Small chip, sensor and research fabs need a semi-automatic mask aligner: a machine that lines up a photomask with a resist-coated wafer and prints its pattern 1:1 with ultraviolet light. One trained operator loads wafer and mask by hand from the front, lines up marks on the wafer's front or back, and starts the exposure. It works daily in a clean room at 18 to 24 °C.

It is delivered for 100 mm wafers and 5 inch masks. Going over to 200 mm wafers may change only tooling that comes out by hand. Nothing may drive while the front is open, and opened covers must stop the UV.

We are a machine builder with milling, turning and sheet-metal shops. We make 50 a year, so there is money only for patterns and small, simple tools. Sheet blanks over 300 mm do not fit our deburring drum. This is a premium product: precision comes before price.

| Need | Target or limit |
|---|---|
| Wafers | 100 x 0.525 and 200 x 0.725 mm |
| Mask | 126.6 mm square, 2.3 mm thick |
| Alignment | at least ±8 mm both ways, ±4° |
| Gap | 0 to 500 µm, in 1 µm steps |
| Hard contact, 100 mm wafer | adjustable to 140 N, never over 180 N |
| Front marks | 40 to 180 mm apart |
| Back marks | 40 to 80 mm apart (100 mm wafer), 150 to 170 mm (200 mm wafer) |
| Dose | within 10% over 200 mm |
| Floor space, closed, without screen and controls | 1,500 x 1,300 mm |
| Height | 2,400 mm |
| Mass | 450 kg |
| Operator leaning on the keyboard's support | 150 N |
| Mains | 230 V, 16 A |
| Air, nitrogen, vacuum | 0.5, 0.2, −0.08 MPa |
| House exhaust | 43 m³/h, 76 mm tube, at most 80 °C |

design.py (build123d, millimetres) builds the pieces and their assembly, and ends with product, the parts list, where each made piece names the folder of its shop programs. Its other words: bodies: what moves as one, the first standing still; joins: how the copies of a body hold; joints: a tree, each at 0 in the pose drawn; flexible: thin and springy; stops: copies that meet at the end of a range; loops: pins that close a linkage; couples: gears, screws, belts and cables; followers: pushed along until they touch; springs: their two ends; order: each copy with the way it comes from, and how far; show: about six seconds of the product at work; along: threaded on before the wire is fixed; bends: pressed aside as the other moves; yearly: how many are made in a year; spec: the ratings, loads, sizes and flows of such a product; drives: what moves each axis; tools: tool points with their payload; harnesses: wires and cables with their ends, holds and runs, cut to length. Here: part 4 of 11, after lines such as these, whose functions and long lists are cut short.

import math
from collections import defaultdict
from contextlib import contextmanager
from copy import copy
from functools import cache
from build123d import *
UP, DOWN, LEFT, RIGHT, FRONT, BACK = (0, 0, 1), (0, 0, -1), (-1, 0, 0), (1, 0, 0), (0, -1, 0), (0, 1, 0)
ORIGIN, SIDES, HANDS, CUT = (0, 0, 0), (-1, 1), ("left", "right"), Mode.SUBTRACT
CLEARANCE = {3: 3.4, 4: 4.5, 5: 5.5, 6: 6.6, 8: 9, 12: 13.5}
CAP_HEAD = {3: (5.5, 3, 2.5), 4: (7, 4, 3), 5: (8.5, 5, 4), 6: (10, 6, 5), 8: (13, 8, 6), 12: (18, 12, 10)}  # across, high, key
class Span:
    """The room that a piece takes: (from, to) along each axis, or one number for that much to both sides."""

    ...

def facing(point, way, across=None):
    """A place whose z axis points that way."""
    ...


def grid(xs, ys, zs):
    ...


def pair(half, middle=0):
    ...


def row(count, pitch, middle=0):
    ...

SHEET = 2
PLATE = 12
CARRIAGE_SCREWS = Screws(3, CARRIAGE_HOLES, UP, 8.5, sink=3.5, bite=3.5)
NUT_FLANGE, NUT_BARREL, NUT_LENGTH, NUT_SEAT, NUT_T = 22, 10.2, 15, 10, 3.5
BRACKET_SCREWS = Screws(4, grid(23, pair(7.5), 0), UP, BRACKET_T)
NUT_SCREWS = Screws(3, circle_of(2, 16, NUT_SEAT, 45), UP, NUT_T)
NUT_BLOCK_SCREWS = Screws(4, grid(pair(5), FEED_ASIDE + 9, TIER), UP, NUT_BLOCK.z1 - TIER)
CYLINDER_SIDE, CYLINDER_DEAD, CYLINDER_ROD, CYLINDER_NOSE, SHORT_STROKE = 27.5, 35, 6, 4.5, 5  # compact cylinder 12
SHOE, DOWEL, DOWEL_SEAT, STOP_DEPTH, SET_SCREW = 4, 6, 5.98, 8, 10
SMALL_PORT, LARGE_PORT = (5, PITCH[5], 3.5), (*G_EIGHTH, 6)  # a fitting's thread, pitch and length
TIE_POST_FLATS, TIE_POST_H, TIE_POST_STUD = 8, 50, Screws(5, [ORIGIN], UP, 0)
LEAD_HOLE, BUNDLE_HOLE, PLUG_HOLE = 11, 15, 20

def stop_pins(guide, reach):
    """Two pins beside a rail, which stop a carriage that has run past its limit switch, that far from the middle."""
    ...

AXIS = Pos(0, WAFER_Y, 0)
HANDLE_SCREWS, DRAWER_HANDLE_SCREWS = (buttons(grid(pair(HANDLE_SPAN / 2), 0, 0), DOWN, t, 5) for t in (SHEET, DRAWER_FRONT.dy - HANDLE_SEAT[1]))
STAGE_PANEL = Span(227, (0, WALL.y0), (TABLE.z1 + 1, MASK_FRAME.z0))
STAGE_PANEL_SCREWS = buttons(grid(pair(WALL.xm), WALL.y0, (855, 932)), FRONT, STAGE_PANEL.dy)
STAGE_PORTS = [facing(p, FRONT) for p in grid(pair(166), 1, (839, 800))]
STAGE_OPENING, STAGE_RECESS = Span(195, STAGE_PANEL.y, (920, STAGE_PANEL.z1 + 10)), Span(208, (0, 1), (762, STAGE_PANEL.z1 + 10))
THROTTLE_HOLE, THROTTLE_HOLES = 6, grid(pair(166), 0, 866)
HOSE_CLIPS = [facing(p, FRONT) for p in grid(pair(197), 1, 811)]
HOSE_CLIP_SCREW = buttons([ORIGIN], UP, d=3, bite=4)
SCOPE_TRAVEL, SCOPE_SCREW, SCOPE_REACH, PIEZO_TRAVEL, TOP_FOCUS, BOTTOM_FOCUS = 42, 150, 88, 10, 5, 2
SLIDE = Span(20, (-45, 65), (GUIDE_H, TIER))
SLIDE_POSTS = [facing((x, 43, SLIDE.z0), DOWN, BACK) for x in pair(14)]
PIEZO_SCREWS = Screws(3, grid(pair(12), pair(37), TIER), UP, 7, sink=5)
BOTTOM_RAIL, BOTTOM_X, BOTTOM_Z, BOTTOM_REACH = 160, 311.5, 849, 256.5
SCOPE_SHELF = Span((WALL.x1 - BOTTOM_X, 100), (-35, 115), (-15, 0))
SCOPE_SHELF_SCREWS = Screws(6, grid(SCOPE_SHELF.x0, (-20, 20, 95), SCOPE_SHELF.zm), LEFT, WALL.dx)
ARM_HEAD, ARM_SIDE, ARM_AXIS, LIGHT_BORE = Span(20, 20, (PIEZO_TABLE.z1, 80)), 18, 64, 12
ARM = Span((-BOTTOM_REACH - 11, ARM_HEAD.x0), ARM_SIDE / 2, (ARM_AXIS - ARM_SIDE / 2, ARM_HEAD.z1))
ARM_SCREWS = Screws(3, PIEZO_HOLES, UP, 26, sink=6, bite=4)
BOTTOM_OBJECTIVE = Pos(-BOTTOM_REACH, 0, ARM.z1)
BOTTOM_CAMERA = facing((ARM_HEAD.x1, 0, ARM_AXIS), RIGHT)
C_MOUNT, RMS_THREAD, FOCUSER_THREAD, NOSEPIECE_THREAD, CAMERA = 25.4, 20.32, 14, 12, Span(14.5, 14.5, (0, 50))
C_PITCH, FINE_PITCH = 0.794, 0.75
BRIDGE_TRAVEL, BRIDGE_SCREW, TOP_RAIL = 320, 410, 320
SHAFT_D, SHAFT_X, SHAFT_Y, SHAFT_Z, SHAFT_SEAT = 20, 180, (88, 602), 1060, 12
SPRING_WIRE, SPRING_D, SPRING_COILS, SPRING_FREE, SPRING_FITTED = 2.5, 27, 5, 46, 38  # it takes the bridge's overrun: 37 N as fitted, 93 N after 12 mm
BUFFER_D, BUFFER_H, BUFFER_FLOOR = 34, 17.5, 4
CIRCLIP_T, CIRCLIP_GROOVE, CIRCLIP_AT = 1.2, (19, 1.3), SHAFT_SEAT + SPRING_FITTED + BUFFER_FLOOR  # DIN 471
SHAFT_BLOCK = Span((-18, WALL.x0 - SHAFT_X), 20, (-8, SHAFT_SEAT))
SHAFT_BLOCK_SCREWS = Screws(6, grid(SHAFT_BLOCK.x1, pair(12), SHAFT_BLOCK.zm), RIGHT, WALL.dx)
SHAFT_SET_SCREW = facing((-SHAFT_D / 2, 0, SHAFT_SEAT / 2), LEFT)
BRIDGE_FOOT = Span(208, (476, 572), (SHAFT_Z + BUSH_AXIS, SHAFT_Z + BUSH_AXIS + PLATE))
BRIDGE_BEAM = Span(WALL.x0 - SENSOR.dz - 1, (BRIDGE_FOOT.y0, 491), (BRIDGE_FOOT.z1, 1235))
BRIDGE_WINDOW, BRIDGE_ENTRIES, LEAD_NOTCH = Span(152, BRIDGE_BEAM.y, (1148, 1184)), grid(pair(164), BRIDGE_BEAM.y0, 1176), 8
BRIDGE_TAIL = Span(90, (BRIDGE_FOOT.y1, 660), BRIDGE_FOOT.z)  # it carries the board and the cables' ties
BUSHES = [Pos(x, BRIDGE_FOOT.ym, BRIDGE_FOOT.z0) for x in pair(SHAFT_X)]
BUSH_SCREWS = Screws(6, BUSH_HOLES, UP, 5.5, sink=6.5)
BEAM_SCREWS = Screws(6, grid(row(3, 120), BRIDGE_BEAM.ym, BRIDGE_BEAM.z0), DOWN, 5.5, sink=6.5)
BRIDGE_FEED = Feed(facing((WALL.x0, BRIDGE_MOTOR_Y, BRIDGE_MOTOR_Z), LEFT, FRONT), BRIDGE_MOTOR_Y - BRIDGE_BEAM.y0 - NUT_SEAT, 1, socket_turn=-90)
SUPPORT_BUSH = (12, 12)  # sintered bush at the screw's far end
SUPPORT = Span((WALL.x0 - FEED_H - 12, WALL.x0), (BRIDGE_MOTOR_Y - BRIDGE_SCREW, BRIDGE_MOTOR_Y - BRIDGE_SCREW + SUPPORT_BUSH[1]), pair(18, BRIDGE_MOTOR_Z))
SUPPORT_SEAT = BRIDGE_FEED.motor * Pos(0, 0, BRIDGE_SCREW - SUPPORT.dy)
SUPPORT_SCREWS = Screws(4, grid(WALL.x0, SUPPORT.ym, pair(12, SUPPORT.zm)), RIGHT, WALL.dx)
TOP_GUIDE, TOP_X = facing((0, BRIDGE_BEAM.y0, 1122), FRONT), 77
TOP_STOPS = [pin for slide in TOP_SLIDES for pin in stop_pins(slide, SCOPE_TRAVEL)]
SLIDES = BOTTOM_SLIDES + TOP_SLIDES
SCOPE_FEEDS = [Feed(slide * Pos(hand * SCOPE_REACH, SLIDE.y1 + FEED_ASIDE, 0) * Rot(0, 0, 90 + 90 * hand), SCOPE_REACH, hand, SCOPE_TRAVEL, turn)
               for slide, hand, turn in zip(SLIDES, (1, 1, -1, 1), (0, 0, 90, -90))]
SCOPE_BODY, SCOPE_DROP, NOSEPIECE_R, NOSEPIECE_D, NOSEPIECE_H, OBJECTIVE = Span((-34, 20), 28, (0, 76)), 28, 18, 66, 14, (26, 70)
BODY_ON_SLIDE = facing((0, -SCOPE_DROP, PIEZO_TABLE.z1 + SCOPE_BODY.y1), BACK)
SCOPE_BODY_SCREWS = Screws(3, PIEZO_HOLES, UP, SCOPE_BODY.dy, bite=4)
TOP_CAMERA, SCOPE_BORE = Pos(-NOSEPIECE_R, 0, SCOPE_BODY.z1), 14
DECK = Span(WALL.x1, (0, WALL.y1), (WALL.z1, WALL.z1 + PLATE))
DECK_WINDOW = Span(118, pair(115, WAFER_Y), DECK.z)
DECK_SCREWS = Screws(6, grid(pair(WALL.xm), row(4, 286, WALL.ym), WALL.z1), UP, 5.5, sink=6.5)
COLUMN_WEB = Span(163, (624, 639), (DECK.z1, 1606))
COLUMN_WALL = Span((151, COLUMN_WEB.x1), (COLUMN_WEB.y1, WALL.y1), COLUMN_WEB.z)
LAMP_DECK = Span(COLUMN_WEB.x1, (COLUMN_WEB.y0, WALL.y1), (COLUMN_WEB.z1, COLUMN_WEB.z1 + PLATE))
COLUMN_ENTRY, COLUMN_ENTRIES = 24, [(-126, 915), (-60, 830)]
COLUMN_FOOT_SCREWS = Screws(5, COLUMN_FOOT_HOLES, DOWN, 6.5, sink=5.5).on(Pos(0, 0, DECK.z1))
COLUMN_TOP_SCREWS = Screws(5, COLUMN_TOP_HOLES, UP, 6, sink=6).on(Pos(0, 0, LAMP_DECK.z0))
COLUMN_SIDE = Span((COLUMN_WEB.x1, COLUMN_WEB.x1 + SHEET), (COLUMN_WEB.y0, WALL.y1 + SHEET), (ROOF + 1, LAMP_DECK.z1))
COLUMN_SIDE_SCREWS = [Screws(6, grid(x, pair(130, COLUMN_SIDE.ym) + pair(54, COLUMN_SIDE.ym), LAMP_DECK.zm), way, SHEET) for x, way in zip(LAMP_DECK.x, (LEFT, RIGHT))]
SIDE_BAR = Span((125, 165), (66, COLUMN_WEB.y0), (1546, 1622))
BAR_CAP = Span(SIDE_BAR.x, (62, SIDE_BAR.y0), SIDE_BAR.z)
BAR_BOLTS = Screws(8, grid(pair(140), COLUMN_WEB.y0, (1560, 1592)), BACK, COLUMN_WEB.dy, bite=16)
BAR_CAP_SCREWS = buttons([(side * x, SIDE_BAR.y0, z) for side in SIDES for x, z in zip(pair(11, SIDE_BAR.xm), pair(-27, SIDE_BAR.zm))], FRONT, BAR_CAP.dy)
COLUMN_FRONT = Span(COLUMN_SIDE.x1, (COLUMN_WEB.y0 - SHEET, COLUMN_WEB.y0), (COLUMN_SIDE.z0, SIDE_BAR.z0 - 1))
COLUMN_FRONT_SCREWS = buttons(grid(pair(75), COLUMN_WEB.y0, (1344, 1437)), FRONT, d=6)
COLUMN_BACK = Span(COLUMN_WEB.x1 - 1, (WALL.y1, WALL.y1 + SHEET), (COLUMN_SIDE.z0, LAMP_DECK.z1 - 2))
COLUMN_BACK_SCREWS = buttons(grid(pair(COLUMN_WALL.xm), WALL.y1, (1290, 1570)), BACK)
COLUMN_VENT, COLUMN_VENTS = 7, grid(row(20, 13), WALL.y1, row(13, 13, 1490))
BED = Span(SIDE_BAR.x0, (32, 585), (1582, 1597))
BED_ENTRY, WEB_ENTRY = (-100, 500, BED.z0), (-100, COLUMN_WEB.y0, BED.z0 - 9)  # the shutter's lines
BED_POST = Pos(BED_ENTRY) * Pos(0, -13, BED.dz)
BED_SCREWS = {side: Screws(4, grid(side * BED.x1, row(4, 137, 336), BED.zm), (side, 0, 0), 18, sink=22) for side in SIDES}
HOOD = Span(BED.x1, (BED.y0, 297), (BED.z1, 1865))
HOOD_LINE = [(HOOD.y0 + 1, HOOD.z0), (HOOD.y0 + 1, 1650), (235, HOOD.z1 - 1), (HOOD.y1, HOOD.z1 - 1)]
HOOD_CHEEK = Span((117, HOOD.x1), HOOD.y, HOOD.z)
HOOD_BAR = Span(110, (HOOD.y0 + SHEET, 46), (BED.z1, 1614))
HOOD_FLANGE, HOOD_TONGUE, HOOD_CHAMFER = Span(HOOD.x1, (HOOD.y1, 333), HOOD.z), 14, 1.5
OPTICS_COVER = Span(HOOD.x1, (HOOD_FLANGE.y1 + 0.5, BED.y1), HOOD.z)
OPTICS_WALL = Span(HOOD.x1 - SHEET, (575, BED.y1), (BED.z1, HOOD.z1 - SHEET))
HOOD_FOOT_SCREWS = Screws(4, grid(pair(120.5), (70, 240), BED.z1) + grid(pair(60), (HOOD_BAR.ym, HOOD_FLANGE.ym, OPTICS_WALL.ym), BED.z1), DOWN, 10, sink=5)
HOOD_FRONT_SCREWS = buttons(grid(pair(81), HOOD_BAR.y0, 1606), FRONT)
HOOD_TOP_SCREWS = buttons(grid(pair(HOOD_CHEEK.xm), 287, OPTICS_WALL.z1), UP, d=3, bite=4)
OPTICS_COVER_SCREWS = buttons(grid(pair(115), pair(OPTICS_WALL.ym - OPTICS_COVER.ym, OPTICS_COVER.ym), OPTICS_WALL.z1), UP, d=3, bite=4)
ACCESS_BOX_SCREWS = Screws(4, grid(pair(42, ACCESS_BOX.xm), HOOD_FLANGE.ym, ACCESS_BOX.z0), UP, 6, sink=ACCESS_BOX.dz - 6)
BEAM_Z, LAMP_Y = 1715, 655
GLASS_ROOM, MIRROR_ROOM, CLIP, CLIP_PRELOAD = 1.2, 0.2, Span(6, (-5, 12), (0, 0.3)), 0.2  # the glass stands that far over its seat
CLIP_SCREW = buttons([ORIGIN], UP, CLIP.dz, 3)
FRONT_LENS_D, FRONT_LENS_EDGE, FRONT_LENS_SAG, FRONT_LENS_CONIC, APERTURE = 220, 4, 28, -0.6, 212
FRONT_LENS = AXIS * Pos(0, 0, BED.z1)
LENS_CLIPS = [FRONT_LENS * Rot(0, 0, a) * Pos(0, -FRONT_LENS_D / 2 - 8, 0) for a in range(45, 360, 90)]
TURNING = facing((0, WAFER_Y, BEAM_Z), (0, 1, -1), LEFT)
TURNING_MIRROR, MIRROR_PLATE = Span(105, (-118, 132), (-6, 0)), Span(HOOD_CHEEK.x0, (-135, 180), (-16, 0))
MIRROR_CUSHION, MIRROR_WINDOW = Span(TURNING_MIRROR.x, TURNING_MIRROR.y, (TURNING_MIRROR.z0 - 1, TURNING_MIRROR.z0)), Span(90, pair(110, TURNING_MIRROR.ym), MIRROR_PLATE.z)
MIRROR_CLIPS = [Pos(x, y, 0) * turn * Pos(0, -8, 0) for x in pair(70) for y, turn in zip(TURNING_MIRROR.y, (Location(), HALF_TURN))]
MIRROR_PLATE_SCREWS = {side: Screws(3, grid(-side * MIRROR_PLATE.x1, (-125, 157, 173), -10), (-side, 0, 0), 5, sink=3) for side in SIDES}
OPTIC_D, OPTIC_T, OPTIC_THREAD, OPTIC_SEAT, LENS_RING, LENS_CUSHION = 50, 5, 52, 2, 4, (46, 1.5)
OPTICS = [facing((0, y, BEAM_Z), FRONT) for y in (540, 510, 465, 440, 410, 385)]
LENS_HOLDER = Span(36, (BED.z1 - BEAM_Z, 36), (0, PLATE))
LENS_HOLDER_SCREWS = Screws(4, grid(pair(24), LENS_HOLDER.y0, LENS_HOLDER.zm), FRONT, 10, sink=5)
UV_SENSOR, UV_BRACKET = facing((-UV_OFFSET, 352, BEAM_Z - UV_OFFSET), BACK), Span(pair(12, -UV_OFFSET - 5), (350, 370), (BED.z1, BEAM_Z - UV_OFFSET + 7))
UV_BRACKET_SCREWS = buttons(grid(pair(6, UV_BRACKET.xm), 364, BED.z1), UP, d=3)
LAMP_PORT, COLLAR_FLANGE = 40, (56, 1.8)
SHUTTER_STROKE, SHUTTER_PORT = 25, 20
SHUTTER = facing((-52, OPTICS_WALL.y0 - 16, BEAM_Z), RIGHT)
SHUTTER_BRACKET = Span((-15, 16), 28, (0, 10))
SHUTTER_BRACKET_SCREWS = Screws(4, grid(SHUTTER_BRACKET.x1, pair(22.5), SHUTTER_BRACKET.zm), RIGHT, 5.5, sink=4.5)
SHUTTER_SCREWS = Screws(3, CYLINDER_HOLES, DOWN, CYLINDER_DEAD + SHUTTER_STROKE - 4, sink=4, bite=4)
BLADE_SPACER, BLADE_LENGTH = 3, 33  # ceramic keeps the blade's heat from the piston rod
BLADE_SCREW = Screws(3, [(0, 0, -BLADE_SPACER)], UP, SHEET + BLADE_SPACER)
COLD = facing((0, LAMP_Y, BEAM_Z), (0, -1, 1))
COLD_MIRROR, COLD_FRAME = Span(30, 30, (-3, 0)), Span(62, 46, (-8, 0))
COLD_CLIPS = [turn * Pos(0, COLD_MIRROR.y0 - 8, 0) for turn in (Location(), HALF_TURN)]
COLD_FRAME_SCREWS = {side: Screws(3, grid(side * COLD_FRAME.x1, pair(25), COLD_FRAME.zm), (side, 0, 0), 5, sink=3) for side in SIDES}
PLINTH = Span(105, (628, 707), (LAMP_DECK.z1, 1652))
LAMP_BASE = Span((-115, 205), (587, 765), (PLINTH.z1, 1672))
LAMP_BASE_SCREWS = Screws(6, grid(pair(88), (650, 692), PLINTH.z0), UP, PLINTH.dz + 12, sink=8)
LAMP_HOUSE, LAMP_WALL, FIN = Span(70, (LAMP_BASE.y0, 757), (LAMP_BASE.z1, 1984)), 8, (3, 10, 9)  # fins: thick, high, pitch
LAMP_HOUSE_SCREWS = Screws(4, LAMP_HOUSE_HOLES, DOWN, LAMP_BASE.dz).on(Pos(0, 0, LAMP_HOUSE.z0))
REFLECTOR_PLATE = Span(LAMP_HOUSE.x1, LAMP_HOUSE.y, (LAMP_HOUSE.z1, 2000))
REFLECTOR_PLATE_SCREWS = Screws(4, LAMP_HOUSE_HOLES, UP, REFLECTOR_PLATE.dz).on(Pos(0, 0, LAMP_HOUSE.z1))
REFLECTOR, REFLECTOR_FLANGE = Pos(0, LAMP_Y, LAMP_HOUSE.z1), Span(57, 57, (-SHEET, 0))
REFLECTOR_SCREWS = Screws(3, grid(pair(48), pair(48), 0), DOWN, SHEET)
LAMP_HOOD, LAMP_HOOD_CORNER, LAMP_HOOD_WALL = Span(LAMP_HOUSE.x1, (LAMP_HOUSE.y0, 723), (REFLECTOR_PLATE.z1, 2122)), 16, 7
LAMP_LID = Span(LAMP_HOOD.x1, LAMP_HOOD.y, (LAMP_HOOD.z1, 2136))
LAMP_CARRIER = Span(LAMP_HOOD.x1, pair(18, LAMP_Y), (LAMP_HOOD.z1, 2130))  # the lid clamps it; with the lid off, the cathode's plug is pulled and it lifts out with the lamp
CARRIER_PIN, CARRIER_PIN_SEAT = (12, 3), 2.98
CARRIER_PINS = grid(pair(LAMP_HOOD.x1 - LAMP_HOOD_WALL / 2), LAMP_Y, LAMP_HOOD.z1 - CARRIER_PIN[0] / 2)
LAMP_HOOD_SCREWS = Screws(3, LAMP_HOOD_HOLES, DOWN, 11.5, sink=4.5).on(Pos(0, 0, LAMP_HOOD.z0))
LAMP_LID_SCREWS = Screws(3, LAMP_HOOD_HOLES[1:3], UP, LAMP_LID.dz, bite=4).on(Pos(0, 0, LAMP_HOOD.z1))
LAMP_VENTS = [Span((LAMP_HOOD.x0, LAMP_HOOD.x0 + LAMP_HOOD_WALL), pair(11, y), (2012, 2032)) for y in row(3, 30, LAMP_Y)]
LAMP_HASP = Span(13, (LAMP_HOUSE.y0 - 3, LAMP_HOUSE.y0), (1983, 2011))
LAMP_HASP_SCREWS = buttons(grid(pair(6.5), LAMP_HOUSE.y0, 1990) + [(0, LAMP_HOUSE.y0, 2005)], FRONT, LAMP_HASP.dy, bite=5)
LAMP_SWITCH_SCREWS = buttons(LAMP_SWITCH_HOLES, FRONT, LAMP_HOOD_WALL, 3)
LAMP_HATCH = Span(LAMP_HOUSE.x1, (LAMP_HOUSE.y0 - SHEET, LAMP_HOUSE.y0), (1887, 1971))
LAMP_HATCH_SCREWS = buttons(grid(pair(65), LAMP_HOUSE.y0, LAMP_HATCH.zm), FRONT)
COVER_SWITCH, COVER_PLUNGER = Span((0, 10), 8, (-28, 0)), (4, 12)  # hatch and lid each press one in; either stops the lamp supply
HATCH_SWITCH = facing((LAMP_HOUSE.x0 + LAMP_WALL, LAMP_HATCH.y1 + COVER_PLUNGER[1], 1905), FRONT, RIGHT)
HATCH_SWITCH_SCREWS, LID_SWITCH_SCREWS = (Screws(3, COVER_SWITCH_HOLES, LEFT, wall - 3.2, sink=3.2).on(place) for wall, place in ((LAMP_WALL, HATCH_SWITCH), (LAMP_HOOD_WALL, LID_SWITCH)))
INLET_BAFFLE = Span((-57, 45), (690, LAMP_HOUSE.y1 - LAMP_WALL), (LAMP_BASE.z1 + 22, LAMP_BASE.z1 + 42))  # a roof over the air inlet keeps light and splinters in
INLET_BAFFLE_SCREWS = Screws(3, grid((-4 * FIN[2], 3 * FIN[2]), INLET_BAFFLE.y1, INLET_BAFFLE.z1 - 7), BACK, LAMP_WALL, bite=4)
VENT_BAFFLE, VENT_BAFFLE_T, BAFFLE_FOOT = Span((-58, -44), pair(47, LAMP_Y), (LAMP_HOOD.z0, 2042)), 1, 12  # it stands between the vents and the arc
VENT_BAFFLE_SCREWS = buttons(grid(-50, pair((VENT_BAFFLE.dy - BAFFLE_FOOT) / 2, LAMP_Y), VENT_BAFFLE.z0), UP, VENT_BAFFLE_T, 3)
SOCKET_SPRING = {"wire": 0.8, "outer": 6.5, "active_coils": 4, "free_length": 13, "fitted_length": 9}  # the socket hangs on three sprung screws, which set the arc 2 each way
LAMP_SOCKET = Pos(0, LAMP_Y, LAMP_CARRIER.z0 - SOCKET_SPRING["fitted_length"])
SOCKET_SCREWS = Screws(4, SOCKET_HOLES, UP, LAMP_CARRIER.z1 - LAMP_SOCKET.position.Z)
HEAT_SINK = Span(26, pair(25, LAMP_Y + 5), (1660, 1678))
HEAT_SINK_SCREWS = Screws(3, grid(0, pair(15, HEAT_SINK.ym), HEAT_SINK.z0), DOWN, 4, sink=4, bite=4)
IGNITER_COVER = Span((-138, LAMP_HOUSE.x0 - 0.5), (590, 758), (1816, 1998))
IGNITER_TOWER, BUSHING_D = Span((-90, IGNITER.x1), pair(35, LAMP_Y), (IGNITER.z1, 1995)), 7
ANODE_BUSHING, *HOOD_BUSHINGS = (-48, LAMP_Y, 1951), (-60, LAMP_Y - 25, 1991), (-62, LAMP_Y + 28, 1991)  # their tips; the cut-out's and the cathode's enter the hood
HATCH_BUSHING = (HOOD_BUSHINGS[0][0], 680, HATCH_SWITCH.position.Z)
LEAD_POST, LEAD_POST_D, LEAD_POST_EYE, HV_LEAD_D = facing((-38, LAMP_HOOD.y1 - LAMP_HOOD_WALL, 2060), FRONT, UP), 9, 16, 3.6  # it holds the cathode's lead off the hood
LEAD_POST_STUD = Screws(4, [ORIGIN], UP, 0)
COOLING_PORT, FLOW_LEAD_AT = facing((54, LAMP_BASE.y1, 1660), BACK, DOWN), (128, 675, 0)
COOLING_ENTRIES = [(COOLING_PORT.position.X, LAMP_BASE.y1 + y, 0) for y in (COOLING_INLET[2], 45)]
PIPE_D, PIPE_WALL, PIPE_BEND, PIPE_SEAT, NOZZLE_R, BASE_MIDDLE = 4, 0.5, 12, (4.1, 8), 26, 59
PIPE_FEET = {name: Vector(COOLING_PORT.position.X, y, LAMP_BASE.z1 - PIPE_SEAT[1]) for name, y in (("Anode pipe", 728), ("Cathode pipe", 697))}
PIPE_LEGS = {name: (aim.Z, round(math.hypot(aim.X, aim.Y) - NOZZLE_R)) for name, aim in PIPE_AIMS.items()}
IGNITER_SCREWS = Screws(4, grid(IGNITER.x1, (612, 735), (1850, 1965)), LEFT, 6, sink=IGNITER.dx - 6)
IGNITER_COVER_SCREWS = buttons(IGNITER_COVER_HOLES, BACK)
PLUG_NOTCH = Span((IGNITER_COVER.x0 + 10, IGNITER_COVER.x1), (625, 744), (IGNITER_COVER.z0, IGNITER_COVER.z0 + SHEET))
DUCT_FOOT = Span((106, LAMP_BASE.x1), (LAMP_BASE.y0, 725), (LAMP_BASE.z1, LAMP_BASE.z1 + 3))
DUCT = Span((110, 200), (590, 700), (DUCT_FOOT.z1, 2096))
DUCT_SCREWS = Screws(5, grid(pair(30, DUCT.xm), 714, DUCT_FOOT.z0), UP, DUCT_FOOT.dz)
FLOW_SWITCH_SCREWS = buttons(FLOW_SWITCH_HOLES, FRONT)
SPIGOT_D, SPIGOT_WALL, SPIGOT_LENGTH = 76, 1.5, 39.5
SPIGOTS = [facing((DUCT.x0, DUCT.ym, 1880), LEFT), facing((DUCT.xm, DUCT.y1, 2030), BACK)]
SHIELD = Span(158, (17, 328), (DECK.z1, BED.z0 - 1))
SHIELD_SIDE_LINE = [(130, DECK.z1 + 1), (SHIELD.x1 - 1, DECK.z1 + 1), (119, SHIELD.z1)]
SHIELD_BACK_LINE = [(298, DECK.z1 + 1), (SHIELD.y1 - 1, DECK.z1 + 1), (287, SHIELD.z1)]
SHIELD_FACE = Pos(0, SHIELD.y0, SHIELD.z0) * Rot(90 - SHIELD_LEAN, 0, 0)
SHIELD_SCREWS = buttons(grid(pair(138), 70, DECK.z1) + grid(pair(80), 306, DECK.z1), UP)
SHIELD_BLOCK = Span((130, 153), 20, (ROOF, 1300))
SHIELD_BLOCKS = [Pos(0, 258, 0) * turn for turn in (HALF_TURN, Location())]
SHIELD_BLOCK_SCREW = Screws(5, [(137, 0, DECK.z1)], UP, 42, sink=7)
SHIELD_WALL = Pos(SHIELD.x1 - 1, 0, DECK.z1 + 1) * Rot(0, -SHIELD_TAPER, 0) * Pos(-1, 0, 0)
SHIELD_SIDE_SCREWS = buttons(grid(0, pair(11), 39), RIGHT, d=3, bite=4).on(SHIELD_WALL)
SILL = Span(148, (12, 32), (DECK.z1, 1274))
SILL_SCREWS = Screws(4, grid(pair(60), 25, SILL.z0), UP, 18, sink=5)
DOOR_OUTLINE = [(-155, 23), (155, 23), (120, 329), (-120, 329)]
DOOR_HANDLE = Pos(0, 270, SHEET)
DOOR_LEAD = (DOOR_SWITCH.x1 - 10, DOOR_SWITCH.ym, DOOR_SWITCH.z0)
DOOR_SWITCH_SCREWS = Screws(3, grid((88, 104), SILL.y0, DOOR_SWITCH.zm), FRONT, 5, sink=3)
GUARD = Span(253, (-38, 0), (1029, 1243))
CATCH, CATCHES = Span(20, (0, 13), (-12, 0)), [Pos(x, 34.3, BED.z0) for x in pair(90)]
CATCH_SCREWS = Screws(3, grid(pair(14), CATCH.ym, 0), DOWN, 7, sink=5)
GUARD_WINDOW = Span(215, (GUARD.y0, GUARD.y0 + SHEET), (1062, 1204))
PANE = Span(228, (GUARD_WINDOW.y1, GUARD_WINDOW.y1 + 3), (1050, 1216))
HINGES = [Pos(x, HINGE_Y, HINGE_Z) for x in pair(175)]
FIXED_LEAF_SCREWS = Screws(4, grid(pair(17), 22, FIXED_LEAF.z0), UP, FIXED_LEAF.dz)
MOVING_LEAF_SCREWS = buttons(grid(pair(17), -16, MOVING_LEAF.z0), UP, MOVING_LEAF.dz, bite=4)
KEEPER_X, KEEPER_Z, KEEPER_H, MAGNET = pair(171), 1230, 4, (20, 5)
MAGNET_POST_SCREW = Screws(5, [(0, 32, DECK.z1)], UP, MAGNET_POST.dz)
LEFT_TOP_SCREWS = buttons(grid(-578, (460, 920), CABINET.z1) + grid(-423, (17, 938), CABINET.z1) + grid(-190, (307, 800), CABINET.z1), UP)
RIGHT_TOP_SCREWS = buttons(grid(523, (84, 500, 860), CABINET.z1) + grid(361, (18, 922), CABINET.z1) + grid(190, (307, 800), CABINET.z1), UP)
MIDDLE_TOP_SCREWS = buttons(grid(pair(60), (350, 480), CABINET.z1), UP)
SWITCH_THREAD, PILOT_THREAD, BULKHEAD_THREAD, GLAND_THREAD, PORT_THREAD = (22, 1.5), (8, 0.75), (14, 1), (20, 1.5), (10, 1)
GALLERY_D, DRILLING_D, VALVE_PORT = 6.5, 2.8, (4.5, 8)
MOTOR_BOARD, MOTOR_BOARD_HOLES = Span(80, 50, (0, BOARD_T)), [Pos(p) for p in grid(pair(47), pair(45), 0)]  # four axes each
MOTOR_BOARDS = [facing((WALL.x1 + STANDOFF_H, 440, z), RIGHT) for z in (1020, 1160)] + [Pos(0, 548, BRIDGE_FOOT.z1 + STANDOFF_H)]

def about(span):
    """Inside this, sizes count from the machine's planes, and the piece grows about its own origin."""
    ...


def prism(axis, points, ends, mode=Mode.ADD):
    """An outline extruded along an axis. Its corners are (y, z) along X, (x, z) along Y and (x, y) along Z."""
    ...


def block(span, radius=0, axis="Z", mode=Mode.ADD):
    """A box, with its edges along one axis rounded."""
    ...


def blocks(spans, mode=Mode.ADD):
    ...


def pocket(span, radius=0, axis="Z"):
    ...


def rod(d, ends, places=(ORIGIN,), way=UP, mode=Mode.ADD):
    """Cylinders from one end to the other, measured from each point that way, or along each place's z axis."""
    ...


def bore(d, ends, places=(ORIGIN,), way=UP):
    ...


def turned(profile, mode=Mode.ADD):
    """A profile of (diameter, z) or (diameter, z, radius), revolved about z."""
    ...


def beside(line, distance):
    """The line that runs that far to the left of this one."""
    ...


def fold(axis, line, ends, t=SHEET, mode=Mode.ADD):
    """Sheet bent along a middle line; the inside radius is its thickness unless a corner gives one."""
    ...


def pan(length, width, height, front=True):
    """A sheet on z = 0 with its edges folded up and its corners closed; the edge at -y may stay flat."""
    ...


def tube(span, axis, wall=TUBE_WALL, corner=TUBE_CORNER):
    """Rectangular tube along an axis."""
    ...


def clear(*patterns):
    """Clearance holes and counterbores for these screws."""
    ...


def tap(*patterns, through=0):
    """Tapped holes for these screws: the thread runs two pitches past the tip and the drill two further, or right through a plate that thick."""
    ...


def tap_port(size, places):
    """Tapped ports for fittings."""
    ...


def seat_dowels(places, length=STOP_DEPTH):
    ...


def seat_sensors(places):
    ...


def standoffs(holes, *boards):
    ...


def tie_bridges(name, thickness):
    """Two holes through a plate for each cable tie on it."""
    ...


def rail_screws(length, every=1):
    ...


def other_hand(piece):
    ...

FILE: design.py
def make_stage_panel():
    p = STAGE_PANEL
    with BuildPart() as part, about(p):
        block(p)
        pocket(STAGE_OPENING, 5, "Y")
        pocket(STAGE_RECESS, 5, "Y")
        bore(THROTTLE_HOLE, p.y, THROTTLE_HOLES, BACK)
        bore(PORT_THREAD[0], (-p.dy, 0), STAGE_PORTS)
        tap(HOSE_CLIP_SCREW.on(*HOSE_CLIPS), through=p.dy)
        clear(STAGE_PANEL_SCREWS)
    return part.part


# ---------------------------------------------------------------- Microscopes
def make_scope_shelf():
    with BuildPart() as part:
        block(SCOPE_SHELF)
        seat_dowels(stop_pins(Location(), SCOPE_TRAVEL))
        seat_sensors([SLIDES[1].inverse() * limit for limit in SCOPE_FEEDS[1].limits])
        tap(SCOPE_SHELF_SCREWS, rail_screws(BOTTOM_RAIL), BRACKET_SCREWS.on(SLIDES[1].inverse() * SCOPE_FEEDS[1].bracket))
    return part.part


def make_scope_slide():
    with BuildPart() as part:
        block(SLIDE, 3)
        clear(CARRIAGE_SCREWS)
        tap(PIEZO_SCREWS, NUT_BLOCK_SCREWS.on(SLIDES[1].inverse() * SCOPE_FEEDS[1].block), TIE_POST_STUD.on(*SLIDE_POSTS), through=PLATE)
    return part.part


def make_bottom_arm():
    with BuildPart() as part:
        block(ARM_HEAD)
        flank = [(ARM.x0, ARM.y1, 0), (ARM.x1, ARM.y1, 8), (ARM.x1, ARM_HEAD.y1, 0), (0, ARM_HEAD.y1, 0)]
        prism("Z", flank + [(x, -y, r) for x, y, r in flank[::-1]], ARM.z)
        bore(LIGHT_BORE, (ARM.x0 - ARM_HEAD.x1, 0), [BOTTOM_CAMERA])
        bore(C_MOUNT, (-5.5, 0), [BOTTOM_CAMERA])
        bore(round(C_MOUNT - C_PITCH, 1), (-7, 0), [BOTTOM_CAMERA])
        bore(FOCUSER_THREAD, (-5.5, 0), [BOTTOM_OBJECTIVE])
        bore(FOCUSER_THREAD - FINE_PITCH, (-8, 0), [BOTTOM_OBJECTIVE])
        bore(LIGHT_BORE - 2, (ARM_AXIS - ARM.z1, 0), [BOTTOM_OBJECTIVE])
        clear(ARM_SCREWS)
    return part.part


def make_shaft_block():
    with BuildPart() as part:
        block(SHAFT_BLOCK, 2)
        bore(SHAFT_D, (0, SHAFT_SEAT))
        bore(4, (-1, SET_SCREW), [SHAFT_SET_SCREW])
        tap(SHAFT_BLOCK_SCREWS)
    return part.part


def make_bridge_shaft():
    root, wide = CIRCLIP_GROOVE
    with BuildPart() as part:
        rod(SHAFT_D, (0, SHAFT_Y[1] - SHAFT_Y[0]))
        chamfer(part.edges().filter_by(GeomType.CIRCLE), 1)
        turned([(root, CIRCLIP_AT), (SHAFT_D, CIRCLIP_AT), (SHAFT_D, CIRCLIP_AT + wide), (root, CIRCLIP_AT + wide)], CUT)
    return part.part


def make_spring(outer, wire, length):
    with BuildPart() as part:
        rod(outer, (0, length))
        Hole(outer / 2 - wire)
    return part.part


def make_buffer_spring():
    return make_spring(SPRING_D, SPRING_WIRE, SPRING_FITTED)


def make_buffer_cup():
    """The spring holds its floor against the circlip; its skirt reaches past the circlip to the ball bush."""
    hole, hollow = SHAFT_D + 0.2, BUFFER_D - 4
    with BuildPart() as part:
        turned([(hole, 0), (BUFFER_D, 0), (BUFFER_D, BUFFER_H), (hollow, BUFFER_H), (hollow, BUFFER_FLOOR), (hole, BUFFER_FLOOR)])
    return part.part


def make_screw_support():
    s = SUPPORT
    with BuildPart() as part, about(s):
        prism("Y", [(s.x0, s.z0, 8), (s.x1, s.z0), (s.x1, s.z1), (s.x0, s.z1, 8)], s.y)
        bore(SUPPORT_BUSH[0], (0, s.dy), [SUPPORT_SEAT])
        tap(SUPPORT_SCREWS)
    return part.part


def make_bridge_foot():
    with BuildPart() as part, about(BRIDGE_FOOT):
        half = [(BRIDGE_FOOT.x1, BRIDGE_FOOT.y0, 0), (BRIDGE_FOOT.x1, BRIDGE_FOOT.y1, 0), (BRIDGE_TAIL.x1, BRIDGE_TAIL.y0, 12), (BRIDGE_TAIL.x1, BRIDGE_TAIL.y1, 12)]
        prism("Z", half + [(-x, y, r) for x, y, r in half[::-1]], BRIDGE_FOOT.z)
        tie_bridges("Bridge foot", PLATE)
        clear(BUSH_SCREWS.on(*BUSHES), BEAM_SCREWS)
        tap(standoffs(MOTOR_BOARD_HOLES, MOTOR_BOARDS[2]), through=PLATE)
    return part.part


def make_bridge_beam():
    with BuildPart() as part, about(BRIDGE_BEAM):
        block(BRIDGE_BEAM)
        pocket(BRIDGE_WINDOW, 12, "Y")
        bore(NUT_BARREL + 0.2, (NUT_SEAT - BRIDGE_BEAM.dy, NUT_SEAT), [BRIDGE_FEED.nut])
        seat_dowels(TOP_STOPS)
        limits = [limit for feed in SCOPE_FEEDS[2:] for limit in feed.limits]
        seat_sensors(limits)
        for limit in limits:
            pocket(Span(pair(LEAD_NOTCH, limit.position.X), BRIDGE_BEAM.y, pair(LEAD_NOTCH, BRIDGE_BEAM.z1)), 7, "Y")
        bore(LEAD_HOLE, (0, BRIDGE_BEAM.dy), BRIDGE_ENTRIES, BACK)
        tap(BEAM_SCREWS, rail_screws(TOP_RAIL).on(TOP_GUIDE), NUT_SCREWS.on(BRIDGE_FEED.nut), BRACKET_SCREWS.on(*[feed.bracket for feed in SCOPE_FEEDS[2:]]))
    return part.part


def make_scope_body():
    with BuildPart() as part:
        block(SCOPE_BODY, 3)
        bore(SCOPE_BORE, (-SCOPE_BODY.dz, 0), [TOP_CAMERA])
        bore(C_MOUNT, (-5.5, 0), [TOP_CAMERA])
        bore(round(C_MOUNT - C_PITCH, 1), (-7, 0), [TOP_CAMERA])
        bore(NOSEPIECE_THREAD, (0, 8))
        bore(NOSEPIECE_THREAD - FINE_PITCH, (0, 9.5))
        clear(SCOPE_BODY_SCREWS.on(BODY_ON_SLIDE.inverse()))
    return part.part


# ---------------------------------------------------------------- Deck, column and hood
def make_deck():
    with BuildPart() as part, about(DECK):
        block(DECK)
        pocket(DECK_WINDOW, 30)
        pocket(Span(120, (680, 910), DECK.z), 30)  # cables rise into the column
        bore(CLEARANCE[5], DECK.z, [(DOOR_LEAD[0], DOOR_LEAD[1], 0)])
        tie_bridges("Deck", PLATE)
        clear(DECK_SCREWS, COLUMN_FOOT_SCREWS)
        tap(SHIELD_SCREWS, SHIELD_BLOCK_SCREW.on(*SHIELD_BLOCKS), SILL_SCREWS, FIXED_LEAF_SCREWS.on(*HINGES), MAGNET_POST_SCREW.on(*[Pos(x, 0, 0) for x in KEEPER_X]),
            LEFT_TOP_SCREWS, RIGHT_TOP_SCREWS, MIDDLE_TOP_SCREWS, through=PLATE)
    return part.part


def make_column_web():
    with BuildPart() as part, about(COLUMN_WEB):
        block(COLUMN_WEB)
        pocket(Span(55, COLUMN_WEB.y, pair(125, COLUMN_WEB.zm)), 20, "Y")
        bore(BUNDLE_HOLE, (0, COLUMN_WEB.dy), [WEB_ENTRY], BACK)
        clear(BAR_BOLTS)
        tap(COLUMN_FOOT_SCREWS, COLUMN_TOP_SCREWS)
        tap(COLUMN_FRONT_SCREWS, through=COLUMN_WEB.dy)
    return part.part


def make_column_wall():
    with BuildPart() as part, about(COLUMN_WALL):
        block(COLUMN_WALL)
        pocket(Span(COLUMN_WALL.x, pair(95, COLUMN_WALL.ym), pair(115, COLUMN_WALL.zm)), 40, "X")
        tap(COLUMN_FOOT_SCREWS, COLUMN_TOP_SCREWS, COLUMN_BACK_SCREWS)
    return part.part


def make_lamp_deck():
    with BuildPart() as part, about(LAMP_DECK):
        block(LAMP_DECK)
        bore(COLUMN_ENTRY, LAMP_DECK.z, [(x, y, 0) for x, y in COLUMN_ENTRIES])
        clear(COLUMN_TOP_SCREWS)
        bore(LEAD_HOLE, LAMP_DECK.z, [FLOW_LEAD_AT, *COOLING_ENTRIES])
        tap(*COLUMN_SIDE_SCREWS)
        tap(LAMP_BASE_SCREWS, through=PLATE)
    return part.part


def make_column_side():
    with BuildPart() as part, about(COLUMN_SIDE):
        block(COLUMN_SIDE)
        clear(COLUMN_SIDE_SCREWS[1])
    return part.part


def make_column_front():
    with BuildPart() as part, about(COLUMN_FRONT):
        block(COLUMN_FRONT)
        clear(COLUMN_FRONT_SCREWS)
    return part.part


def make_column_back():
    with BuildPart() as part, about(COLUMN_BACK):
        block(COLUMN_BACK)
        bore(COLUMN_VENT, (0, SHEET), COLUMN_VENTS, BACK)
        clear(COLUMN_BACK_SCREWS)
    return part.part


@cache
def make_right_bar():
    b = SIDE_BAR
    with BuildPart() as part, about(b):
        block(b)
        pocket(Span((b.x0, b.x1 - 8), (b.y0 + 25, b.y1 - 40), (b.z0 + 6, BED.z0 - 4)), 6, "X")  # lightened from the inside
        pocket(Span((b.x1 - 1, b.x1), b.y, pair(0.5, 1611)))
        clear(BED_SCREWS[1])
        tap(BAR_BOLTS, BAR_CAP_SCREWS)
    return part.part


def make_left_bar():
    return other_hand(make_right_bar())


def make_bar_cap():
    with BuildPart() as part, about(BAR_CAP):
        block(BAR_CAP, 2, "Y")
        clear(BAR_CAP_SCREWS)
    return part.part


def make_optics_bed():
    with BuildPart() as part, about(BED):
        block(BED)
        bore(APERTURE, BED.z, [AXIS])
        bore(BUNDLE_HOLE, (0, BED.dz), [BED_ENTRY])
        bore(FRONT_LENS_D + 0.2, (CLIP_PRELOAD - FRONT_LENS_EDGE, 0), [FRONT_LENS])
        clear(HOOD_FOOT_SCREWS, LENS_HOLDER_SCREWS.on(*OPTICS))
        tap(*BED_SCREWS.values(), CLIP_SCREW.on(*LENS_CLIPS), CATCH_SCREWS.on(*CATCHES), UV_BRACKET_SCREWS, TIE_POST_STUD.on(BED_POST))
    return part.part


@cache
def make_right_cheek():
    foot, brow, crown, end = beside(HOOD_LINE, -SHEET / 2)
    with BuildPart() as part, about(HOOD_CHEEK):
        prism("X", [foot, (*brow, SHEET), (*crown, SHEET), end, (HOOD.y1, HOOD.z0)], HOOD_CHEEK.x)
        clear(MIRROR_PLATE_SCREWS[1].on(TURNING))
        tap(HOOD_FOOT_SCREWS, HOOD_TOP_SCREWS)
    return part.part


def make_left_cheek():
    return other_hand(make_right_cheek())


def make_hood_bar():
    with BuildPart() as part, about(HOOD_BAR):
        block(HOOD_BAR)
        tap(HOOD_FOOT_SCREWS, HOOD_FRONT_SCREWS)
    return part.part


def make_hood_cover():
    with BuildPart() as part, about(HOOD):
        fold("X", HOOD_LINE, HOOD.x)
        pocket(Span(HOOD.x, HOOD.y, (HOOD.z0, HOOD.z0 + 1)))
        clear(HOOD_FRONT_SCREWS, HOOD_TOP_SCREWS)
    return part.part


def under_optics_cover(ends):
    w = OPTICS_WALL
    prism("Y", [(w.x0, w.z0), (w.x1, w.z0), (w.x1, w.z1, 3), (w.x0, w.z1, 3)], ends)


def make_hood_flange():
    f = HOOD_FLANGE
    with BuildPart() as part, about(f):
        block(f)
        chamfer(part.edges().filter_by(Axis.Z), HOOD_CHAMFER)
        under_optics_cover((f.y1, f.y1 + HOOD_TONGUE))
        pocket(Span(108, (f.y0, f.y1 + HOOD_TONGUE), (f.z0 + 16, f.z1 - 18)), 12, "Y")
        tap(HOOD_FOOT_SCREWS, OPTICS_COVER_SCREWS, ACCESS_BOX_SCREWS)
    return part.part


def make_optics_wall():
    with BuildPart() as part, about(OPTICS_WALL):
        under_optics_cover(OPTICS_WALL.y)
        bore(SHUTTER_PORT, OPTICS_WALL.y, [(0, 0, BEAM_Z)], BACK)
        clear(SHUTTER_BRACKET_SCREWS.on(SHUTTER))
        tap(HOOD_FOOT_SCREWS, OPTICS_COVER_SCREWS)
    return part.part


def make_optics_cover():
    c = OPTICS_COVER
    with BuildPart() as part, about(c):
        fold("Y", [(0, c.z1 - 1), (c.x1 - 1, c.z1 - 1), (c.x1 - 1, c.z0 + 0.5)], c.y)  # one of two halves, welded along the top
        clear(OPTICS_COVER_SCREWS)
    return part.part


# ---------------------------------------------------------------- Light path and lamp house
def make_clip():
    with BuildPart() as part:
        block(CLIP, 2)
        clear(CLIP_SCREW)
    return part.part


def mirror_seat(mirror, room):
    x, y = pair(mirror.dx / 2 + room, mirror.xm), pair(mirror.dy / 2 + room, mirror.ym)
    pocket(Span(x, y, (mirror.z0 + CLIP_PRELOAD, 0)))
    bore(7, (mirror.z0 + CLIP_PRELOAD, 0), grid(x, y, 0))


def make_mirror_plate():
    with BuildPart() as part:
        block(MIRROR_PLATE)
        mirror_seat(MIRROR_CUSHION, GLASS_ROOM)
        pocket(MIRROR_WINDOW, 20)
        tap(CLIP_SCREW.on(*MIRROR_CLIPS), *MIRROR_PLATE_SCREWS.values())
    return part.part


def make_mirror_cushion():
    with BuildPart() as part:
        block(MIRROR_CUSHION, 2)
        pocket(MIRROR_WINDOW, 20)
    return part.part


def make_lens_holder():
    h = LENS_HOLDER
    with BuildPart() as part:
        prism("Z", [(h.x0, h.y0), (h.x1, h.y0), (h.x1, h.y1, 12), (h.x0, h.y1, 12)], h.z)
        bore(OPTIC_D - 4, h.z)
        bore(OPTIC_D + 0.1, (OPTIC_SEAT, h.z1))
        bore(OPTIC_THREAD, (OPTIC_SEAT + 3, h.z1))
        tap(LENS_HOLDER_SCREWS)
    return part.part


def make_sensor_bracket():
    b = UV_BRACKET
    with BuildPart() as part, about(b):
        fold("X", [(b.y0 + 1, b.z1), (b.y0 + 1, b.z0 + 1), (b.y1, b.z0 + 1)], b.x)
        fillet(part.edges().filter_by(Axis.Y).group_by(Axis.Z)[-1], b.z1 - UV_SENSOR.position.Z)
        bore(PILOT_THREAD[0] + 0.2, (-SHEET, 0), [UV_SENSOR])
        clear(UV_BRACKET_SCREWS)
    return part.part


def make_light_collar():
    (flange, thick), spigot, inner = COLLAR_FLANGE, LAMP_PORT - 0.1, LAMP_PORT - 6
    with BuildPart() as part:
        turned([(inner, -LAMP_WALL), (spigot, -LAMP_WALL), (spigot, 0), (flange, 0), (flange, thick), (inner, thick)])
    return part.part


def make_shutter_bracket():
    with BuildPart() as part:
        block(SHUTTER_BRACKET)
        pocket(Span(SHUTTER_BRACKET.x, 17, (4, SHUTTER_BRACKET.z1)))  # the open blade lies in it
        bore(CYLINDER_ROD + 1, SHUTTER_BRACKET.z)
        tap(SHUTTER_SCREWS, through=4)
        tap(SHUTTER_BRACKET_SCREWS)
    return part.part


def make_blade_spacer():
    with BuildPart() as part:
        rod(CYLINDER_ROD, (0, BLADE_SPACER))
        Hole(1.6)
    return part.part


def make_shutter_blade():
    face = SHUTTER_BRACKET.x1 - SHEET / 2 - 0.3  # it runs close to the wall, which keeps it from turning and takes its heat
    with BuildPart() as part:
        fold("Y", [(-5, 1), (face, 1), (face, BLADE_LENGTH)], pair(15))
        clear(BLADE_SCREW)
    return part.part

def make_plinth():
    with BuildPart() as part, about(PLINTH):
        block(PLINTH, 3)
        pocket(Span(70, pair(26, PLINTH.ym), PLINTH.z), 10)
        clear(LAMP_BASE_SCREWS)
    return part.part


def make_lamp_base():
    with BuildPart() as part, about(LAMP_BASE):
        block(LAMP_BASE, 3)
        pocket(Span(HEAT_SINK.x1 + 4, pair(HEAT_SINK.dy / 2 + 4, HEAT_SINK.ym), (HEAT_SINK.z0, LAMP_BASE.z1)), 5)
        pocket(Span((-55, 40), (712, 745), LAMP_BASE.z), 8)  # cooling air comes in
        tap_port(SMALL_PORT, [COOLING_PORT])
        bore(DRILLING_D, (PIPE_FEET["Cathode pipe"].Y - LAMP_BASE.y1 - 3, 0), [COOLING_PORT])
        bore(PIPE_SEAT[0], (0, PIPE_SEAT[1]), PIPE_FEET.values())
        bore(2.5, (-6.5, 0), PIPE_FEET.values())
        bore(CLEARANCE[5], LAMP_BASE.z, [FLOW_LEAD_AT])
        clear(LAMP_BASE_SCREWS, LAMP_HOUSE_SCREWS, HEAT_SINK_SCREWS)
        tap(DUCT_SCREWS)
    return part.part


def make_heat_sink():
    with BuildPart() as part, about(HEAT_SINK):
        block(HEAT_SINK)
        blocks([Span(pair(2.5, x), HEAT_SINK.y, (HEAT_SINK.z0 + 8, HEAT_SINK.z1)) for x in row(6, 8)], CUT)
        tap(HEAT_SINK_SCREWS)
    return part.part


def make_lamp_housing():
    h, (thick, high, pitch) = LAMP_HOUSE, FIN
    with BuildPart() as part, about(h):
        block(h, 1)
        pocket(Span(h.x1 - LAMP_WALL, (h.y0 + LAMP_WALL, h.y1 - LAMP_WALL), h.z), 4)
        blocks([Span(pair(thick / 2, x), (h.y1, h.y1 + high), h.z) for x in row(14, pitch)])
        bore(LAMP_PORT, (0, LAMP_WALL), [(0, h.y0, BEAM_Z)], BACK)
        bore(BUSHING_D + 0.5, (0, h.x1), [ANODE_BUSHING, HATCH_BUSHING], LEFT)
        bore(COVER_PLUNGER[0] + 0.5, (0, COVER_PLUNGER[1]), [HATCH_SWITCH * Pos(COVER_SWITCH.xm, 0, 0)])
        clear(HATCH_SWITCH_SCREWS, INLET_BAFFLE_SCREWS)
        bore(SPIGOT_D - 2 * SPIGOT_WALL, (0, DUCT.x0), SPIGOTS[:1])
        clear(*[screws.on(COLD) for screws in COLD_FRAME_SCREWS.values()])
        pocket(Span(52, (h.y0, h.y0 + LAMP_WALL), pair(32, LAMP_HATCH.zm)), 6, "Y")
        tap(LAMP_HOUSE_SCREWS, REFLECTOR_PLATE_SCREWS, LAMP_HATCH_SCREWS)
        tap(IGNITER_SCREWS, through=LAMP_WALL)
    return part.part


def make_cold_frame():
    with BuildPart() as part:
        block(COLD_FRAME)
        mirror_seat(COLD_MIRROR, MIRROR_ROOM)
        pocket(Span(26, 26, COLD_FRAME.z), 5)
        tap(CLIP_SCREW.on(*COLD_CLIPS), through=COLD_FRAME.dz)
        tap(*COLD_FRAME_SCREWS.values())
    return part.part


def make_reflector_plate():
    with BuildPart() as part, about(REFLECTOR_PLATE):
        block(REFLECTOR_PLATE, 1)
        bore(112, (0, REFLECTOR_PLATE.dz), [REFLECTOR])
        pocket(Span((LAMP_HOOD.x0 + LAMP_HOOD_WALL, 0), pair(37, LAMP_Y), REFLECTOR_PLATE.z), 6)  # the leads go up beside the reflector
        bore(PIPE_D + 0.5, (0, PIPE_LEGS["Cathode pipe"][0]), [PIPE_FEET["Cathode pipe"]])
        bore(BUSHING_D + 0.5, (0, HOOD_BUSHINGS[0][0] - LAMP_HOOD.x0), HOOD_BUSHINGS, LEFT)
        clear(REFLECTOR_PLATE_SCREWS, LAMP_HOOD_SCREWS)
        tap(REFLECTOR_SCREWS.on(REFLECTOR), LAMP_HASP_SCREWS, VENT_BAFFLE_SCREWS)
    return part.part


def make_lamp_hood():
    h = LAMP_HOOD
    with BuildPart() as part, about(h):
        block(h)
        chamfer(part.edges().filter_by(Axis.Z), LAMP_HOOD_CORNER)
        pocket(Span(h.x1 - LAMP_HOOD_WALL, (h.y0 + LAMP_HOOD_WALL, h.y1 - LAMP_HOOD_WALL), h.z), 20)
        for vent in LAMP_VENTS:
            pocket(vent, 2, "X")
        clear(LAMP_SWITCH_SCREWS, LID_SWITCH_SCREWS)
        tap(LAMP_HOOD_SCREWS, LAMP_LID_SCREWS)
        tap(LAMP_HASP_SCREWS, LEAD_POST_STUD.on(LEAD_POST), through=LAMP_HOOD_WALL)
        bore(CARRIER_PIN_SEAT, (-1, CARRIER_PIN[0]), CARRIER_PINS)
    return part.part


def make_lamp_lid():
    with BuildPart() as part, about(LAMP_LID):
        block(LAMP_LID)
        chamfer(part.edges().filter_by(Axis.Z), LAMP_HOOD_CORNER)
        pocket(Span(LAMP_CARRIER.x, pair(LAMP_CARRIER.dy / 2 + 0.3, LAMP_Y), LAMP_CARRIER.z))
        bore(CAP_HEAD[SOCKET_SCREWS.d][0] + 2, (0, SOCKET_SCREWS.grip + LAMP_LID.dz), SOCKET_SCREWS.on(LAMP_SOCKET).seats)
        clear(LAMP_LID_SCREWS)
    return part.part


def make_lamp_carrier():
    with BuildPart() as part, about(LAMP_CARRIER):
        block(LAMP_CARRIER)
        bore(CARRIER_PIN[1] + 0.2, (0, 2 * CARRIER_PIN[0]), CARRIER_PINS)
        clear(SOCKET_SCREWS.on(LAMP_SOCKET))
    return part.part


def make_cooling_pipe(name):
    rise, reach = PIPE_LEGS[name]
    with BuildPart() as part:
        with BuildLine():
            FilletPolyline(ORIGIN, (0, 0, rise), (reach, 0, rise), radius=PIPE_BEND)
        with BuildSketch():
            Circle(PIPE_D / 2)
            Circle(PIPE_D / 2 - PIPE_WALL, mode=CUT)
        sweep()
    return part.part


def make_socket_spring():
    return make_spring(*(SOCKET_SPRING[size] for size in ("outer", "wire", "fitted_length")))


def make_lamp_hasp():
    with BuildPart() as part, about(LAMP_HASP):
        block(LAMP_HASP, 2, "Y")
        clear(LAMP_HASP_SCREWS)
    return part.part


def make_inlet_baffle():
    b, half = INLET_BAFFLE, SHEET / 2
    with BuildPart() as part, about(b):
        fold("X", [(b.y0, b.z0 + half), (b.y1 - half, b.z0 + half), (b.y1 - half, b.z1)], b.x)
        tap(INLET_BAFFLE_SCREWS, through=SHEET)
    return part.part


def make_vent_baffle():
    b, t = VENT_BAFFLE, VENT_BAFFLE_T
    with BuildPart() as part, about(b):
        fold("Y", [(b.x0 + t / 2, b.z1), (b.x0 + t / 2, b.z0 + t / 2), (b.x1, b.z0 + t / 2)], b.y, t)
        pocket(Span(b.x, (b.y0 + BAFFLE_FOOT, b.y1 - BAFFLE_FOOT), (b.z0, b.z0 + 5)))
        clear(VENT_BAFFLE_SCREWS)
    return part.part


def make_lamp_hatch():
    with BuildPart() as part, about(LAMP_HATCH):
        block(LAMP_HATCH, 2, "Y")
        clear(LAMP_HATCH_SCREWS)
    return part.part


def make_igniter_cover():
    c = IGNITER_COVER
    with BuildPart() as part, about(c):
        with Locations(facing((c.x0, c.ym, c.zm), RIGHT)):
            pan(c.dy, c.dz, c.dx)
        pocket(PLUG_NOTCH)
        clear(IGNITER_COVER_SCREWS)
    return part.part


def make_duct():
    with BuildPart() as part, about(DUCT):
        tube(DUCT, "Z", SHEET, 2 * SHEET)
        bore(SPIGOT_D - 2 * SPIGOT_WALL, (-SHEET, 0), SPIGOTS)
        clear(FLOW_SWITCH_SCREWS)
    return part.part


def make_duct_lid():
    with BuildPart() as part:
        block(Span(DUCT.dx / 2, DUCT.dy / 2, (0, SHEET)), 2 * SHEET)
    return part.part


def make_duct_foot():
    with BuildPart() as part, about(DUCT_FOOT):
        block(DUCT_FOOT, 3)
        pocket(Span(pair(DUCT.dx / 2 - 10, DUCT.xm), pair(DUCT.dy / 2 - 10, DUCT.ym), DUCT_FOOT.z), 5)
        clear(DUCT_SCREWS)
    return part.part


def make_spigot():
    with BuildPart() as part:
        rod(SPIGOT_D, (0, SPIGOT_LENGTH))
        Hole(SPIGOT_D / 2 - SPIGOT_WALL)
    return part.part


# ---------------------------------------------------------------- Light shield and guard
@cache
def make_right_shield():
    _, (back_low, low), (back_high, high) = beside(SHIELD_BACK_LINE, SHEET / 2)
    slope = (back_high - back_low) / (high - low)
    with BuildPart() as part, about(SHIELD):
        fold("Y", SHIELD_SIDE_LINE, SHIELD.y)
        prism("X", [(back_low - 10 * slope, low - 10), (SHIELD.y1 + 5, low - 10), (SHIELD.y1 + 5, high + 10), (back_high + 10 * slope, high + 10)], SHIELD.x, CUT)
        with Locations(SHIELD_FACE):
            pocket(Span(SHIELD.x1 + 5, (-10, SHIELD.dz + 10), (0, 30)))
        blocks([Span(SHIELD.x, y, (SHIELD.z0, SHIELD.z0 + 6)) for y in ((0, SILL.y1 + 2), (SHIELD_BACK_LINE[0][0], SHIELD.y1))], CUT)
        clear(SHIELD_SCREWS, SHIELD_BLOCK_SCREW.on(SHIELD_BLOCKS[1]), SHIELD_SIDE_SCREWS.on(SHIELD_BLOCKS[1]))
    return part.part


def make_left_shield():
    return other_hand(make_right_shield())


def make_shield_back():
    _, (wide, low), (narrow, high) = beside(SHIELD_SIDE_LINE, -SHEET / 2)
    with BuildPart() as part, about(SHIELD):
        fold("X", SHIELD_BACK_LINE, SHIELD.x)
        prism("Y", [(-wide, low), (wide, low), (narrow, high + 0.5), (-narrow, high + 0.5)], SHIELD.y, Mode.INTERSECT)
        clear(SHIELD_SCREWS)
    return part.part


def make_shield_block():
    with BuildPart() as part, about(SHIELD_BLOCK):
        block(SHIELD_BLOCK)
        with Locations(SHIELD_WALL):
            pocket(Span((0, 10), SHIELD_BLOCK.y, (0, 60)))
        clear(SHIELD_BLOCK_SCREW)
        tap(SHIELD_SIDE_SCREWS)
    return part.part


def make_shield_door():
    with BuildPart() as part:
        prism("Z", DOOR_OUTLINE, (0, SHEET))
        clear(HANDLE_SCREWS.on(DOOR_HANDLE))
    return part.part


def make_sill():
    with BuildPart() as part, about(SILL):
        block(SILL)
        clear(SILL_SCREWS)
        tap(DOOR_SWITCH_SCREWS)
    return part.part


def make_guard():
    with BuildPart() as part, about(GUARD):
        with Locations(facing((0, GUARD.y0, GUARD.zm), BACK, LEFT)):
            pan(GUARD.dx, GUARD.dz, GUARD.dy, front=False)
        pocket(GUARD_WINDOW, 3, "Y")
        bore(4, (0, SHEET), grid(KEEPER_X, GUARD.y0, KEEPER_Z), BACK)
        tap(MOVING_LEAF_SCREWS.on(*HINGES), through=SHEET)
    return part.part


def make_pane():
    with BuildPart() as part, about(PANE):
        block(PANE, 4, "Y")
    return part.part
